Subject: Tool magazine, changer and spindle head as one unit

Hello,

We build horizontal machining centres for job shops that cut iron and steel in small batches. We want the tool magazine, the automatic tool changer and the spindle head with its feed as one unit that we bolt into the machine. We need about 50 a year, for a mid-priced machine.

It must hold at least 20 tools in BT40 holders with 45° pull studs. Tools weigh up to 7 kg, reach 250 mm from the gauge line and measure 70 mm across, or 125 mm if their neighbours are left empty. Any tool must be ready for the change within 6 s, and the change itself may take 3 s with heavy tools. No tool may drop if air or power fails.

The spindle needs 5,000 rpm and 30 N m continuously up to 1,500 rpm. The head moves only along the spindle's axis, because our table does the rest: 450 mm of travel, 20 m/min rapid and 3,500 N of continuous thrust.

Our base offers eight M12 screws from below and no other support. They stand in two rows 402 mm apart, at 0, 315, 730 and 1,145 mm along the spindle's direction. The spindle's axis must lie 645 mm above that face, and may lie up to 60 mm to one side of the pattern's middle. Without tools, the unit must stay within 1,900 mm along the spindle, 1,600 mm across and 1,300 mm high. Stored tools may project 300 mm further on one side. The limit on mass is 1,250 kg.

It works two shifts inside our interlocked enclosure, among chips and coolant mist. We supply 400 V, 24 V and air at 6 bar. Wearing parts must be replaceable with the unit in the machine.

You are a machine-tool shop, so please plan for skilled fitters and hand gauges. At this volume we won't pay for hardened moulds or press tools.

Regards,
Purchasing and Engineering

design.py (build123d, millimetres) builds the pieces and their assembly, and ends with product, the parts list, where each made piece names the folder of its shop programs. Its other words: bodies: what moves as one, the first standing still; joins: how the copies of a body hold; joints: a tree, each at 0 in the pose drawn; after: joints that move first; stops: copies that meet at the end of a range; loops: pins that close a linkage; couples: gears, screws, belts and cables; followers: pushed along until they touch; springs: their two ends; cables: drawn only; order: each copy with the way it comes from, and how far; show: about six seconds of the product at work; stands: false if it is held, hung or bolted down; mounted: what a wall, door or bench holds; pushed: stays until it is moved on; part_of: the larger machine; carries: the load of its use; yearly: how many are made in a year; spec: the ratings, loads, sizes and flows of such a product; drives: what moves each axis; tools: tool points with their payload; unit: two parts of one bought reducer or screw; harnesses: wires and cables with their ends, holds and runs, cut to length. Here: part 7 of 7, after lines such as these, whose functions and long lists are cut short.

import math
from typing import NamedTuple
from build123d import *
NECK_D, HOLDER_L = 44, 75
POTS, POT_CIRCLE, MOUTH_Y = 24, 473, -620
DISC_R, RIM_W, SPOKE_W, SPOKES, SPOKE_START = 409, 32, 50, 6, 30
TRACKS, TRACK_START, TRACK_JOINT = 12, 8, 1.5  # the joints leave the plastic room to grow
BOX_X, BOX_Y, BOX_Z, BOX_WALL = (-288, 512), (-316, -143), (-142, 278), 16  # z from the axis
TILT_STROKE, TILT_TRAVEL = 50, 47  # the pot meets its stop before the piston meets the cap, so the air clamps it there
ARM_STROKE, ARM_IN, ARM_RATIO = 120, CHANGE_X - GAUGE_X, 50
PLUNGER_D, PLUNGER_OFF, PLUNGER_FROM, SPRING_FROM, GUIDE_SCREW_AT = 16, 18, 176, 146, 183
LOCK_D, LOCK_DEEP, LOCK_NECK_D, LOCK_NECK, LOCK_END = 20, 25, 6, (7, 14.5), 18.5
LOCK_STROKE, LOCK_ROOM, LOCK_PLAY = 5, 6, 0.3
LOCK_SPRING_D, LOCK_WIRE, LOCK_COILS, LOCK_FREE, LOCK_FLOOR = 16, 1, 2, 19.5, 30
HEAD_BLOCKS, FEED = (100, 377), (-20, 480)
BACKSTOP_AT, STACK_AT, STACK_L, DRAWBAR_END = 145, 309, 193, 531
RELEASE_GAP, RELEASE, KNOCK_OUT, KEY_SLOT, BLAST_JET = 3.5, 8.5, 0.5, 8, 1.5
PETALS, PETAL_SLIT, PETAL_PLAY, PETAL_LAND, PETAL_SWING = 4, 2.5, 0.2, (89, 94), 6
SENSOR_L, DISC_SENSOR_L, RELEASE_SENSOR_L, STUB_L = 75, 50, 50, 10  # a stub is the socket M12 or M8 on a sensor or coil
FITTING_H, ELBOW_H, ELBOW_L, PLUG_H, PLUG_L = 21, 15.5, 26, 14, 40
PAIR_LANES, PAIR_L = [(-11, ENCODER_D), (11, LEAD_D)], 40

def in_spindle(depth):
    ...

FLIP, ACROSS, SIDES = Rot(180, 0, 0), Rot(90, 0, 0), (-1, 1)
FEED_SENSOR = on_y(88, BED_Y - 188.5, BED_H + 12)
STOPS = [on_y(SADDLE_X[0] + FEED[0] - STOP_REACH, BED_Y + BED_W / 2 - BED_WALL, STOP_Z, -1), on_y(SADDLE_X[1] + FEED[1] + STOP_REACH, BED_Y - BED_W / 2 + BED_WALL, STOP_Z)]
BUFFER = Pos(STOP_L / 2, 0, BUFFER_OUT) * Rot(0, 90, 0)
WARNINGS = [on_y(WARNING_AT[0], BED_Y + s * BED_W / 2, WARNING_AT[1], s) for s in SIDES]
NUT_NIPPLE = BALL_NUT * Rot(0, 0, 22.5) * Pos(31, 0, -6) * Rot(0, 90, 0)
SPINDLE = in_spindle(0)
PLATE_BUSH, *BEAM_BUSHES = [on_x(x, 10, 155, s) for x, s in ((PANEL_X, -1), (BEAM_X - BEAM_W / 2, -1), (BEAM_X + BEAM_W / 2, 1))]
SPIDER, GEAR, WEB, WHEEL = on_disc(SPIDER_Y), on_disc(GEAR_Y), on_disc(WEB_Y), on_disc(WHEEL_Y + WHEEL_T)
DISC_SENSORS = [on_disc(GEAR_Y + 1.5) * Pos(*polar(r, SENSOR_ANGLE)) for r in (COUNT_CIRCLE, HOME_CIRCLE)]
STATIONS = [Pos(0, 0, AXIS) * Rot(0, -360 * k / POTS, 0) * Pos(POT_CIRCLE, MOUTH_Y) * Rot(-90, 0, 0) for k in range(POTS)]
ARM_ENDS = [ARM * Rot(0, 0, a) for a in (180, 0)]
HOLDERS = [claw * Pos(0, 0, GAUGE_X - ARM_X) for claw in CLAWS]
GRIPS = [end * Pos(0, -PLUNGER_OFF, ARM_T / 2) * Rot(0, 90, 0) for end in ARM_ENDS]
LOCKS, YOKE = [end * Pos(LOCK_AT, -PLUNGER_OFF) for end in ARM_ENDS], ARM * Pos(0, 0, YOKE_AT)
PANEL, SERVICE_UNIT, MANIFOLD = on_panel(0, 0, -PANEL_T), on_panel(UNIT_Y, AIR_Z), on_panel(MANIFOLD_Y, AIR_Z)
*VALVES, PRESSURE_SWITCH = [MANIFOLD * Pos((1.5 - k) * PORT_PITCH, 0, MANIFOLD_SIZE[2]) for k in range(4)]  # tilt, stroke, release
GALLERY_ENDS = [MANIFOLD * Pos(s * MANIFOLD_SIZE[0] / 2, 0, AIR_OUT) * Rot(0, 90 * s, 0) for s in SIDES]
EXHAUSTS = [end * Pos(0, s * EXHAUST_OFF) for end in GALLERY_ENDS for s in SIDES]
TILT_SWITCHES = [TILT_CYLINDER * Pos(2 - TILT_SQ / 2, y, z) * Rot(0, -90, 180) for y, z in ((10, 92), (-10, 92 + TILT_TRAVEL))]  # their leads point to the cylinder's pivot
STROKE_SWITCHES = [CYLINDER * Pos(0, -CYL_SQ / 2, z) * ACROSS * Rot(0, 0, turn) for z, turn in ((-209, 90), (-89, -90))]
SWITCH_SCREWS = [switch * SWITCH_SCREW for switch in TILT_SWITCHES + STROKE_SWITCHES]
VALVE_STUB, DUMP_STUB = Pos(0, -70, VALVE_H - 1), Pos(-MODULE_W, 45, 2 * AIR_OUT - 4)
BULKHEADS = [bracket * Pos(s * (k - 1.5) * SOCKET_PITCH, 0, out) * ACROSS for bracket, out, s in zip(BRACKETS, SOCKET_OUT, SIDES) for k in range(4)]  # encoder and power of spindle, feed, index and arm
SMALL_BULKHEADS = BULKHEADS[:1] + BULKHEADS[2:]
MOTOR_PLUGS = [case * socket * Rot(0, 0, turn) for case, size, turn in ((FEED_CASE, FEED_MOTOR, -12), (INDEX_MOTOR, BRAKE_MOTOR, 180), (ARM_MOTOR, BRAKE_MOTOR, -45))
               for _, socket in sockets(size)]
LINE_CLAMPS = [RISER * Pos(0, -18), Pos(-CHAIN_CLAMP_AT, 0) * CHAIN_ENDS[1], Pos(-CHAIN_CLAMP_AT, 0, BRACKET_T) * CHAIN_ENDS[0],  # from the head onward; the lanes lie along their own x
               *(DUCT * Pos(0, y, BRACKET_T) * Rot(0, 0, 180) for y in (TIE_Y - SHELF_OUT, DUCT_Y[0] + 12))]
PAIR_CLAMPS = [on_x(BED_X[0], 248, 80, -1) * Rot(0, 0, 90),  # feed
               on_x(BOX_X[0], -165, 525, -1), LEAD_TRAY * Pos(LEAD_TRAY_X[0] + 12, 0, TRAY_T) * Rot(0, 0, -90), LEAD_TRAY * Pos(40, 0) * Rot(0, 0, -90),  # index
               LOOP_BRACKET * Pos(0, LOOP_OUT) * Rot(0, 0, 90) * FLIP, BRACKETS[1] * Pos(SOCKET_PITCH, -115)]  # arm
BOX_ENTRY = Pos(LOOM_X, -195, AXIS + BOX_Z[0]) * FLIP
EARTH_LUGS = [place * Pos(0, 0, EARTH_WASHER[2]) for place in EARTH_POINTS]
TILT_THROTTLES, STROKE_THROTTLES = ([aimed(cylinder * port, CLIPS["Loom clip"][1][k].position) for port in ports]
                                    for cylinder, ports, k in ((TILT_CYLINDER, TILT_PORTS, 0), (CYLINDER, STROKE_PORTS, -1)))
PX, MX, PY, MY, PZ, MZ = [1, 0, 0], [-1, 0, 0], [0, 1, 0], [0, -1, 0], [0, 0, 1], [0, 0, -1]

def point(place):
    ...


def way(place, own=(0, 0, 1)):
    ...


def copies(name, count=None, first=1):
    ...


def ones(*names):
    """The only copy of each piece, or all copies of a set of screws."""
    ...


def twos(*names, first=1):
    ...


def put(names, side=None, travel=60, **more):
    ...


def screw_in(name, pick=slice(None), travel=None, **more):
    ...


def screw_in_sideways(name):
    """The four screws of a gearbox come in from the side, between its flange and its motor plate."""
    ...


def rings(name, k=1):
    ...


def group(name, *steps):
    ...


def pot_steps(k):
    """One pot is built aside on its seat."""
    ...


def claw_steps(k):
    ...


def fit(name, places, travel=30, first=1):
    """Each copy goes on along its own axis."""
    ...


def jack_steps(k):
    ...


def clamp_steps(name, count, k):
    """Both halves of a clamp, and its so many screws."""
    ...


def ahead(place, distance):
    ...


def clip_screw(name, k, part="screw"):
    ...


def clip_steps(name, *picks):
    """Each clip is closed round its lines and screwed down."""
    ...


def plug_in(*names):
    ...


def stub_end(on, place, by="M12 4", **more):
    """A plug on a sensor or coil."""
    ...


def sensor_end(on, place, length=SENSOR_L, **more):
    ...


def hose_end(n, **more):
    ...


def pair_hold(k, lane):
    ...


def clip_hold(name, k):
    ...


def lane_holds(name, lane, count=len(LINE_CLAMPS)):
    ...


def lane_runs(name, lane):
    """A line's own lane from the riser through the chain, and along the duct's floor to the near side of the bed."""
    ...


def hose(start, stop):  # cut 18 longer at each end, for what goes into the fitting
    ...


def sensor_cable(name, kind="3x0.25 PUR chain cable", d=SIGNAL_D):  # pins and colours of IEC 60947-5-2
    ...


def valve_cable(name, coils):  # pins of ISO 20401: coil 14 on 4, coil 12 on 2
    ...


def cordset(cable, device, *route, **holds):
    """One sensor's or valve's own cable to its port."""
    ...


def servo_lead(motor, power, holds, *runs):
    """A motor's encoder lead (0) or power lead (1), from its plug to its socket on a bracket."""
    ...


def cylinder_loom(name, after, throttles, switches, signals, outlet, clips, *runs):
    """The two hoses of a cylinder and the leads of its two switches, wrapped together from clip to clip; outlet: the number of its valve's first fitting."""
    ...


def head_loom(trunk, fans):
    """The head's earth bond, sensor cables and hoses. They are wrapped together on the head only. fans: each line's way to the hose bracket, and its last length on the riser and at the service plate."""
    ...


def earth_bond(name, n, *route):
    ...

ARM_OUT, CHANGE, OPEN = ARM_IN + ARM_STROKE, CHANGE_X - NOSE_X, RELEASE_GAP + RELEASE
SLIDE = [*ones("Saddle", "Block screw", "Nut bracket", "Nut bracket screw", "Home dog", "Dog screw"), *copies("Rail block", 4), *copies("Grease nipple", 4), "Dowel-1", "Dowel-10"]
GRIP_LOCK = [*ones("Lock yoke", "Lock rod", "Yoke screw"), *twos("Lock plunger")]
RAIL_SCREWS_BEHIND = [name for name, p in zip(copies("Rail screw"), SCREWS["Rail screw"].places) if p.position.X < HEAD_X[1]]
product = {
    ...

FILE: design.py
    "springs": [
        {"copy": "Disc spring stack-1", "from": ["spindle", point(in_spindle(STACK_AT))], "to": ["drawbar", point(in_spindle(STACK_AT + STACK_L))]},
        *[{"copy": f"Grip spring-{k + 1}", "from": ["arm", point(grip * Pos(0, 0, SPRING_FROM))], "to": [f"grip plunger {k + 1}", point(grip * Pos(0, 0, PLUNGER_FROM))]}
          for k, grip in enumerate(GRIPS)],
        *[{"copy": f"Lock spring-{k + 1}", "from": ["grip lock", point(ahead(lock, LOCK_END))], "to": ["arm", point(ahead(lock, LOCK_FLOOR))]} for k, lock in enumerate(LOCKS)],
    ],
    "drives": [
        {"joint": "index", "by": ones("Index motor case", "Index motor shaft"), "rated": 380, "peak": 680, "speed": 50, "brake": True},  # limited to what the gearbox bears
        {"joint": "tilt", "by": ones("Tilt cylinder", "Tilt rod"), "rated": 1682, "peak": 1870, "speed": 80},
        {"joint": "arm stroke", "by": ones("Stroke cylinder", "Stroke rod"), "rated": 2721, "peak": 3016, "speed": 450},
        {"joint": "arm turn", "by": ones("Arm motor case", "Arm motor shaft"), "rated": 111, "peak": 234, "speed": 360, "brake": True},  # its peak likewise
        {"joint": "feed", "by": ones("Feed motor case", "Feed motor shaft"), "rated": 4050, "peak": 8400, "speed": 400},  # its peak is what the coupling bears
        {"joint": "spindle", "by": ones("Spindle motor case", "Spindle motor shaft"), "rated": 34, "peak": 68, "speed": 36000},
        {"joint": "release", "by": ones("Release cylinder", "Release rod"), "rated": 18000, "peak": 18000, "speed": 50},
    ],
    "tools": [
        {"on": "Spindle-1", "at": point(SPINDLE), "payload_kg": 8},
        *[{"on": f"Holder-{k + 1}", "at": point(place * Pos(0, 0, HOLDER_L)), "payload_kg": 8} for k, place in enumerate(HOLDERS)],
        *[{"on": f"Pot-{k + 1}", "at": point(pot), "payload_kg": 8} for k, pot in enumerate(STATIONS[:POTS // 2])],  # every pot takes 8 kg; one half full is the worst for the drive
    ],
    "carries": [{"on": ["Pot-1"], "newtons": 80}, {"on": ["Holder-1"], "newtons": 80}, {"on": ["Holder-2"], "newtons": 80}],
    # Supplies, all from the machining centre's cabinet, whose stop button and door switch remove the drives' torque and open the dump valve:
    # - 400 V, 3 phases, from four servo drives, each with a breaker, an overload trip and an input for its motor's PTC: index and arm 750 W, feed 1.5 kW, spindle 5.5 kW.
    #   Their power leads (orange) and encoder leads (green, 5 V) plug into the sockets on the socket bracket (spindle, feed) and the connector bracket (index, arm).
    # - 24 V for the index and arm brakes, fused at 2 A, on a pair in their power leads.
    # - 24 V, 1 A, fused at 2 A, by a trunk cable to each signal box. Outputs: dump, tilt, stroke and release valves, 3 W a coil. PNP inputs: disc count, disc home,
    #   pot stored, pot tilted, arm in, arm out, air pressure, spindle oriented, release rod home, feed home. Analogue input, 0 to 10 V: the drawbar, with a window
    #   each for no tool (0), clamped (2) and released (8.5).
    # - Earth, 10 mm2, to the main earth screw of the service plate; from there 6 mm2 to bed, head and box.
    # - Air, 6 bar, 1090 L/min at most (950 for the arm's stroke, 140 for the blast), by the service unit's G1/4 inlet to the manifold, and from each valve by two hoses 8 (blue) to its cylinder.
    "harnesses": [
        *[servo_lead("Spindle", k, lane_holds("lead", k, 4), ["motor", first, "lead riser"], *lane_runs("lead", k), ["lead bed", last, "socket"])
          for k, (first, last) in enumerate([(190, 250), (180, 215)])],
        *[servo_lead("Feed", k, {"bed": pair_hold(0, k)}, ["motor", first, "bed", last, "socket"]) for k, (first, last) in enumerate([(193, 225), (190, 195)])],
        *[servo_lead("Index", k, {"box": pair_hold(1, k), "tray": pair_hold(2, k), "tie": pair_hold(3, k)},
                     ["motor", 180, "box", 190, "tray"], {"via": ["tray", 0, "tie"], "in": "Lead tray-1"}, ["tie", last, "socket"]) for k, last in enumerate([180, 255])],
        *[servo_lead("Arm", k, {"carriage": pair_hold(4, k), "tie": pair_hold(5, k)},  # between its two clamps it rolls in a U over the stroke
                     ["motor", first, "carriage", 445, [280, 20 + PAIR_LANES[k][0], 480], "tie", 78, "socket"]) for k, first in enumerate([175, 140])],
        head_loom(258, {"earth": ([168], 108, 175), "oriented": ([226], 108, 125), "rod home": ([124], 108, 145),
                        "drawbar": ([115, "housing", 100, "edge", 148, [-100, 600, 655]], 108, 170), "release": ([152], 108, 285), "return": ([148], 112, 310)}),
        cylinder_loom("Tilt", "Entry grommet-1", TILT_THROTTLES, TILT_SWITCHES, ("pot stored", "pot tilted"), 3, {"first": 0, "second": 1, "tray": 2},
                      ["rear", 108, "first"], ["front", 223, "first"], ["pot stored", 182, [135, -257, 620], [112, -266, 580], "first"], ["pot tilted", 197, [140, -260, 590], "first"],
                      {"via": ["first", 82, "second", 295, point(ahead(BOX_ENTRY, -BOX_WALL)), point(BOX_ENTRY), "tray"], "cover": "spiral"},
                      ["tray", 265, "rear outlet"], ["tray", 240, "front outlet"], ["tray", 130, "pot stored port"], ["tray", 125, "pot tilted port"]),
        cylinder_loom("Stroke", clip_screw("Loom clip", 2), STROKE_THROTTLES, STROKE_SWITCHES, ("arm in", "arm out"), 5, {"first": 5, "second": 4, "tray": 3},
                      ["rear", 115, "first"], ["front", 195, "first"], ["arm in", 135, "first"], ["arm out", 165, "first"],
                      {"via": ["first", 156, "second", 122, "tray"], "cover": "spiral"},
                      ["tray", 245, "rear outlet"], ["tray", 220, "front outlet"], ["tray", 125, "arm in port"], ["tray", 125, "arm out port"]),

        *[cordset(sensor_cable(name), sensor_end(f"Disc sensor-{k + 1}", DISC_SENSORS[k], DISC_SENSOR_L, exit=MX), length)
          for k, (name, length) in enumerate([("disc count", 160), ("disc home", 195)])],
        cordset(sensor_cable("feed home"), sensor_end("Feed home sensor-1", FEED_SENSOR), 92, "beam", 350, point(BEAM_BUSHES[1]), point(PLATE_BUSH), beam=clip_hold("Lead clip", 2)),
        cordset(sensor_cable("air pressure"), stub_end("Pressure switch-1", ahead(PRESSURE_SWITCH, PLUG_L), exit=MZ), 185),
        *[cordset(valve_cable(f"{name} valve", coils), stub_end(valve, place * VALVE_STUB, exit=MZ), 115)
          for name, coils, valve, place in zip(("tilt", "stroke", "release"), (2, 2, 1), [*twos("Impulse valve"), "Release valve-1"], VALVES)],
        cordset(valve_cable("dump valve", 1), stub_end("Service unit-1", SERVICE_UNIT * DUMP_STUB), 135),
        {"name": "Air supply", "after": "@service unit", "ends": {"unit": hose_end(1), "manifold": hose_end(2)}, "runs": [["unit", 12, "manifold"]], "cables": [hose("unit", "manifold")]},
        earth_bond("Bed", 1, 148, [-75, 200, 145]), earth_bond("Box", 3, 200, [-110, -220, 440]),
    ],
    "order": [
        # bed and feed axis
        put("Bed"),
        *fit("Warning plate", WARNINGS), screw_in("Warning plate screw", slice(2)), screw_in("Warning plate screw", slice(2, 4)),
        group("slide", put("Saddle"), put("Nut bracket", MZ), screw_in("Nut bracket screw", travel=170),
              *[put([f"Rail-{n}", *twos("Rail block", first=2 * n - 1)], MZ) for n in (1, 2)], screw_in("Block screw"), put("Home dog", PZ), screw_in("Dog screw"),
              put(copies("Grease nipple", 4), PZ), put(["Dowel-1", "Dowel-10"], PZ)),
        put("@slide", PX, 1400),
        put([name for name in copies("Rail screw") if name not in RAIL_SCREWS_BEHIND], PZ, 120),
        put(RAIL_SCREWS_BEHIND, PZ, 120, aside={name: [FEED[1], 0, 0] for name in SLIDE}),
        *[step for k, stop in enumerate(STOPS) for step in (group(f"stop {k + 1}", put(f"Stop block-{k + 1}"), put(f"Buffer-{k + 1}", way(stop * BUFFER))),
                                                            put(f"@stop {k + 1}", way(stop)), screw_in("Stop screw", slice(2 * k, 2 * k + 2)))],
        group("ball screw", put(ones("Ball screw", "Ball nut")), *fit("Ball nut nipple", [NUT_NIPPLE])), put("@ball screw", MX, 1200), screw_in("Ball nut screw", travel=400),
        put(ones("Support block", "Support inner rings"), MX, 140), screw_in("Support screw"), put("Support lock nut", MX, 90),
        put(rings("End bearing"), PX, 240), put("End circlip", PX, 20), put("End block", PX, 240), screw_in("End block screw"),
        put("Coupling", MX, 90), put("Feed motor plate", MX), screw_in("Feed plate screw"),
        put(ones("Feed motor case", "Feed motor shaft"), MX), screw_in("Feed motor screw", travel=200),
        # head and spindle
        put("Head", PZ), *[put(copies("Head screw", 3, first), path=[[0, 0, -52], [0, 60 * s, 0]]) for first, s in zip((1, 4), SIDES)],
        group("drawbar", put("Drawbar"), put(["Gripper body-1", *copies("Gripper petal", PETALS)], PX, 20)),
        group("cartridge", put("Spindle"), put("Labyrinth ring", PX), put(twos("Drive key"), PX), screw_in("Drive key screw"), put("Nose cap", MX, 550),
              *[put(rings("Front bearing", n), MX, 520) for n in (1, 2)], put("Front lock nut", MX, 480),
              *[put(rings("Rear bearing", n), MX, 150) for n in (1, 2)], put("Pulley spacer", MX, 110),
              put("@drawbar", PX, 540), put("Disc spring stack", MX, 230), put("Drawbar nut", MX), put("Cone nut", MX),
              put("Quill", MX, 550), screw_in("Nose cap screw"),
              put("Pulley flange", MX, 70), put("Pulley key", PZ), put("Spindle pulley", MX, 70), put("Orient vane", MX), put("Rear lock nut", MX)),
        put("@cartridge", PX, 550), screw_in("Quill screw", travel=80),
        put("Belt", in_place="wound"),  # the slack loop goes over the vane while the spindle's tail is free
        put("Belt housing", MX, 90), screw_in("Housing screw", travel=120),
        group("spindle motor", put("Motor slide"), put(ones("Spindle motor case", "Spindle motor shaft"), MX, 130), screw_in("Spindle motor screw", travel=270),
              put("Motor pulley", PX, 110), put("Pulley set screw", MZ, 70)),
        put("@spindle motor", MX, 130), put(copies("Motor slide washer", 4), MX, 20), screw_in("Motor slide screw"), *jack_steps(0), put("Belt cover", PY), screw_in("Belt cover screw"),
        group("release unit", put("Release plate"), put("Orient sensor", MX, 80), put("Drawbar sensor", PZ, 80), put("Release shim", MX),
              put(ones("Release cylinder", "Release rod"), MX), screw_in("Release screw")),
        put("@release unit", MX), screw_in("Release plate screw"),
        # pots and disc
        *[step for k in range(POTS) for step in pot_steps(k)],
        group("axle", put("Axle"), put("Disc hub", MY, 80), put("Dowel-7", PY), put("Dowel-8", MY)),
        group("disc", put("Wheel"), put("Web", PY), screw_in("Web screw"), put("@axle", PY), screw_in("Wheel screw"), put("Index gear", PY, 220), screw_in("Gear screw"),
              *[put(f"@pot {k + 1}", way(pot, PX), 200) for k, pot in enumerate(STATIONS)], put(copies("Seat pin", 2 * POTS), PY, 20), screw_in("Seat screw")),
        # index drive and guide ring
        group("idler", put("Idler gear"), put(rings("Idler bearing", 1), MY), put(rings("Idler bearing", 2), MY), put("Idler stud", MY, 70), put("Idler washer", PY)),
        group("spider", put("Spider"), put(copies("Ring post", SPOKES), MY), screw_in("Post screw"), put("@idler", MY), put("Idler nut", PY),
              put(ones("Felt pinion", "Felt pinion axle"), MY), put("Grease nipple-7", PY),
              put(ones("Index gearbox case", "Index gearbox shaft", "Index gearbox hub"), PY), *screw_in_sideways("Index gearbox screw"),
              put("Pinion", MY), put("Pinion washer", MY), screw_in("Pinion screw"),
              put(ones("Index motor case", "Index motor shaft"), PY), screw_in("Index motor screw", travel=180),
              put("Guide ring", MY), screw_in("Ring screw"), put(copies("Track segment", TRACKS), MY), screw_in("Track screw"), put(twos("Disc sensor"), PY)),
        group("axle housing", put("Axle housing"), put(rings("Axle bearing", 1), MY), put("Axle spacer", PY, 140), put(rings("Axle bearing", 2), PY)),
        # tilt unit
        group("bushed lever", put("Tilt lever"), put(ones("Pivot bush", "Eye bush"), PZ)),
        group("lever", put("Lever bracket"), put("@bushed lever", PX, 80), put("Pivot pin-1", PZ, 90)),
        # arm drive on the back plate
        group("shaft clamp", put("Shaft clamp"), screw_in("Shaft clamp screw", travel=50)),
        group("pusher", put("Pusher plate"), put(rings("Shaft bearing"), MX), put("Arm shaft", PX, 90), put("Shaft lock nut", MX),
              put("Gearbox adapter", MX), screw_in("Adapter screw"), put("@shaft clamp", MX),
              put(ones("Arm gearbox case", "Arm gearbox shaft", "Arm gearbox hub"), MX), *screw_in_sideways("Arm gearbox screw"),
              put(ones("Arm motor case", "Arm motor shaft"), MX), screw_in("Arm motor screw", travel=180)),
        group("stroke cylinder", put([*ones("Stroke cylinder", "Stroke rod"), *twos("Stroke switch")]), *fit("Switch screw", SWITCH_SCREWS[2:], first=3),
              put("Rod nut-1", PX), put(twos("Stroke throttle"), MZ)),
        group("tilt cylinder", put([*ones("Tilt cylinder", "Tilt rod"), *twos("Tilt switch")]), *fit("Switch screw", SWITCH_SCREWS[:2])),
        group("guide", put("Shaft guide"), put("Guide bush", PX), put("Shaft wiper", PX)),
        group("arm drive", put("Back plate"), put(["Arm rail-1", *twos("Arm rail block")], PY),
              screw_in("Arm rail screw", slice(3), aside={name: [30, 0, 0] for name in twos("Arm rail block")}),
              screw_in("Arm rail screw", slice(3, 6), aside={name: [-120, 0, 0] for name in twos("Arm rail block")}),
              put("Carriage foot", PY), screw_in("Foot screw"), put(twos("Grease nipple", first=5), MZ),
              put("@pusher", PY, 180), screw_in("Pusher screw"), put("@guide", PX, 450), screw_in("Guide screw"), put([*copies("Dowel", 3, 4), "Dowel-11"], MY),
              put(twos("Cylinder pad"), PY), put("@stroke cylinder", MX, 560), screw_in("Cylinder screw"), put("Rod nut-2", PX)),
        # the changer, and its tie to the bed; it overhangs, so it is lifted by itself and goes on only when the bed is anchored
        group("changer", put("Box"), put("@axle housing", MY, 140), put("@spider", MY, 260), screw_in("Spider screw"), put("@disc", MY, 280), put("Axle lock nut", PY, 70),
              put("@lever", path=[[-14, 40, 0], [-8.2, 0, 0], [0, 240, 0]]), screw_in("Lever bracket screw", travel=170),
              *[put(name, path=[[-40, 0, 0], [0, 45, 0], [0, 0, -600]]) for name in ("Ring bridge", "Bridge screw")],
              put("Cylinder anchor", PY, 170), screw_in("Anchor screw", travel=170), put("@tilt cylinder", PY, 120),
              put("Anchor pin", PZ, 80), put("Rod pin", PZ, 45), put(twos("Pin clip"), MX, 20), put(twos("Tilt throttle"), MZ, 20), put("Entry grommet", MZ), *clip_steps("Loom clip", 0, 1),
              put("@arm drive", PY), screw_in("Back plate screw"), put("Box cover", MZ), screw_in("Box cover screw")),
        group("tie", put("Tie leg"), put("Tie plate", PZ), put("Tie gusset-2", MY), put("Tie gusset-1", MY), put("Tie flange", [0, -0.6, -0.8]),
              put("Tie post", PZ), put("Tie pad", PZ), put(twos("Dowel", first=2), PZ), *fit("Beam grommet", BEAM_BUSHES)),
        put(["Dowel-9", "Diamond dowel-1"], MY), put("@tie", MY), screw_in("Tie leg screw"), screw_in("Tie bolt"), put("Feed home sensor", MY, 80), put("@changer", path=[[0, 0, 20], [0, -600, 0]]),
        *jack_steps(1), *jack_steps(2), *[put(twos(name), path=[[0, 0, -50], [-400, 0, 0]]) for name in ("Tie pad washer", "Tie pad screw")],
        put(twos("Tie pad washer", first=3), MZ, 20), screw_in("Tie pad screw", slice(2, 4)),
        # arm and holders
        group("yoke", put("Lock yoke"), put("Lock rod", MX)),
        group("arm", put("Arm"), put(twos("Lock spring"), MX), put(twos("Lock plunger"), MX), put("@yoke", MX), screw_in("Yoke screw"), *claw_steps(0), *claw_steps(1)),
        put("Arm collar", PX, 110), put("Arm key", PZ), put("@arm", PX, 330), put("Arm hub", PX), put("Arm cap", PX), put("Cap bolt", PX),
        *[step for k in range(2) for step in (group(f"tool {k + 1}", put(f"Holder-{k + 1}"), put(f"Pull stud-{k + 1}", MX)),
                                              put(f"@tool {k + 1}", way(ARM_ENDS[k], MY), 90,
                                                  aside={f"Grip plunger-{k + 1}": way(GRIPS[k], (0, 0, -6.5)), **dict.fromkeys(GRIP_LOCK, [LOCK_STROKE, 0, 0])}))],
        # air and electric gear
        group("valves", put("Valve manifold"), *fit("Silencer", EXHAUSTS), put("Gallery plug", PY), put("Air fitting-2", MY), put("Pressure switch", MX),
              put([*twos("Impulse valve"), "Release valve-1"], MX), screw_in("Valve screw"), put(copies("Air fitting", 6, 3), MX)),
        group("service unit", put("Service unit"), put("Air fitting-1", PY)),
        group("service plate", put("Service plate"), put("Plate grommet", MX), put("@valves", MX), screw_in("Manifold screw"),
              put("@service unit", path=[[0, -20, 0], [-60, 0, 0]]), screw_in("Service unit screw"),  # it slides on to its short hose
              put(twos("Signal box"), MX), screw_in("Signal box screw"), put("Port cap", MX), put("Socket bracket", MX), screw_in("Bracket screw", slice(2)),
              put("Earth washer-7", MX), screw_in("Main earth screw"), plug_in("dump valve", "tilt valve", "stroke valve", "release valve", "air pressure")),
        put(copies("Plate spacer", 4), MX), put("@service plate", MX), screw_in("Panel screw"), put("Connector bracket", PZ), screw_in("Bracket screw", slice(2, 4)),
        put("Lead tray", MX, 230), screw_in("Lead tray screw"), put("Loop bracket", MZ), screw_in("Loop bracket screw"),
        put("Chain tray", PY), screw_in("Tray screw"), put("Line bracket", MY, 20), screw_in("Line bracket screw"), put("Line duct", MX, 260),
        put(ones("Drag chain", "Chain bracket"), [0, 0.8, 0.6], 100), screw_in("Chain screw", slice(2)),
        put("Chain arm", [0, 0.8, 0.6]), screw_in("Chain arm screw"), screw_in("Chain screw", slice(2, 4)),
        put("Hose bracket", MX), screw_in("Hose bracket screw"), put([*twos("Air fitting", first=9), "Release sensor-1"], PY),
        # the head's lines are laid into the open chain and the duct, and clamped from the head onward
        *clip_steps("Lead clip", 0, 1), *clip_steps("Head clip", 0, 1), *[step for k in range(len(LINE_CLAMPS)) for step in clamp_steps("Line clamp", 2, k)],
        plug_in("oriented", "rod home", "drawbar"), *fit("Spindle power socket", BULKHEADS[1:2]), *fit("Spindle socket nut", [BULKHEADS[1] * FLIP]),
        # the other motors' leads, the changer's looms and sensors, and the earth bonds
        *fit("Power plug", MOTOR_PLUGS[1::2], 12), *fit("Encoder plug", MOTOR_PLUGS[::2], 12), *fit("Encoder socket", BULKHEADS[::2]), *fit("Power socket", BULKHEADS[3::2]),
        *fit("Socket nut", [socket * FLIP for socket in SMALL_BULKHEADS]), *[step for k in range(len(PAIR_CLAMPS)) for step in clamp_steps("Pair clamp", 1, k)],
        *clip_steps("Loom clip", 2, 5, 4, 3), *clip_steps("Lead clip", 2), plug_in("pot stored", "pot tilted", "arm in", "arm out", "disc count", "disc home", "feed home"),
        *[put(f"Earth {name}-{k + 1}", way(lug), 30) for k, lug in enumerate(EARTH_LUGS) for name in ("washer", "lug", "screw")],
    ],
    "show": [
        {"move": {"arm stroke": ARM_OUT, "arm turn": 90, "index": 45}, "seconds": 0.9},
        {"move": {"feed": 400, "spindle": 720, "index": 0}, "seconds": 1.2},
        {"move": {"feed": CHANGE, "spindle": 1440, "tilt": TILT_TRAVEL}, "seconds": 1.1},
        {"move": {"arm turn": 0, "release": OPEN}, "seconds": 0.5},
        {"move": {"arm stroke": ARM_IN + KNOCK_OUT}, "seconds": 0.4},
        {"move": {"arm stroke": ARM_OUT}, "seconds": 0.4},
        {"move": {"arm turn": -180}, "seconds": 0.8},
        {"move": {"arm stroke": ARM_IN + KNOCK_OUT}, "seconds": 0.5},
    ],
    "spec": {
        "grams": 1000000,
        "size": [1694, 1431, 1166], "volts": 400, "watts": 8500,
        "work": [{"drive": "tilt", "by": "fluid", "out": "pot 1", "travel": 90, "newtons": 17000, "rated": 1870},
                 {"drive": "release", "by": "fluid", "out": "drawbar", "travel": RELEASE, "newtons": 12100, "rated": 18000}],
        "loads": [{"on": "Spindle-1", "newtons": 8400, "way": MX, "at": point(SPINDLE)},  # the feed's peak thrust
                  {"on": "Web-1", "newtons": 80 * POTS, "way": MZ, "at": point(WEB)}],  # a tool in every pot
        "flows": [{"of": "air", "bar": 6, "in": point(ahead(GALLERY_ENDS[1], -9)), "out": point(ahead(valve, -2)), "bore": 6} for valve in VALVES],
        "mates": [["Spindle-1", "BT40 spindle"], ["Holder-1", "BT40 holder"], ["Pull stud-1", "BT40 pull stud"], ["Service unit-1", "G1/4 port"]],
    },
}
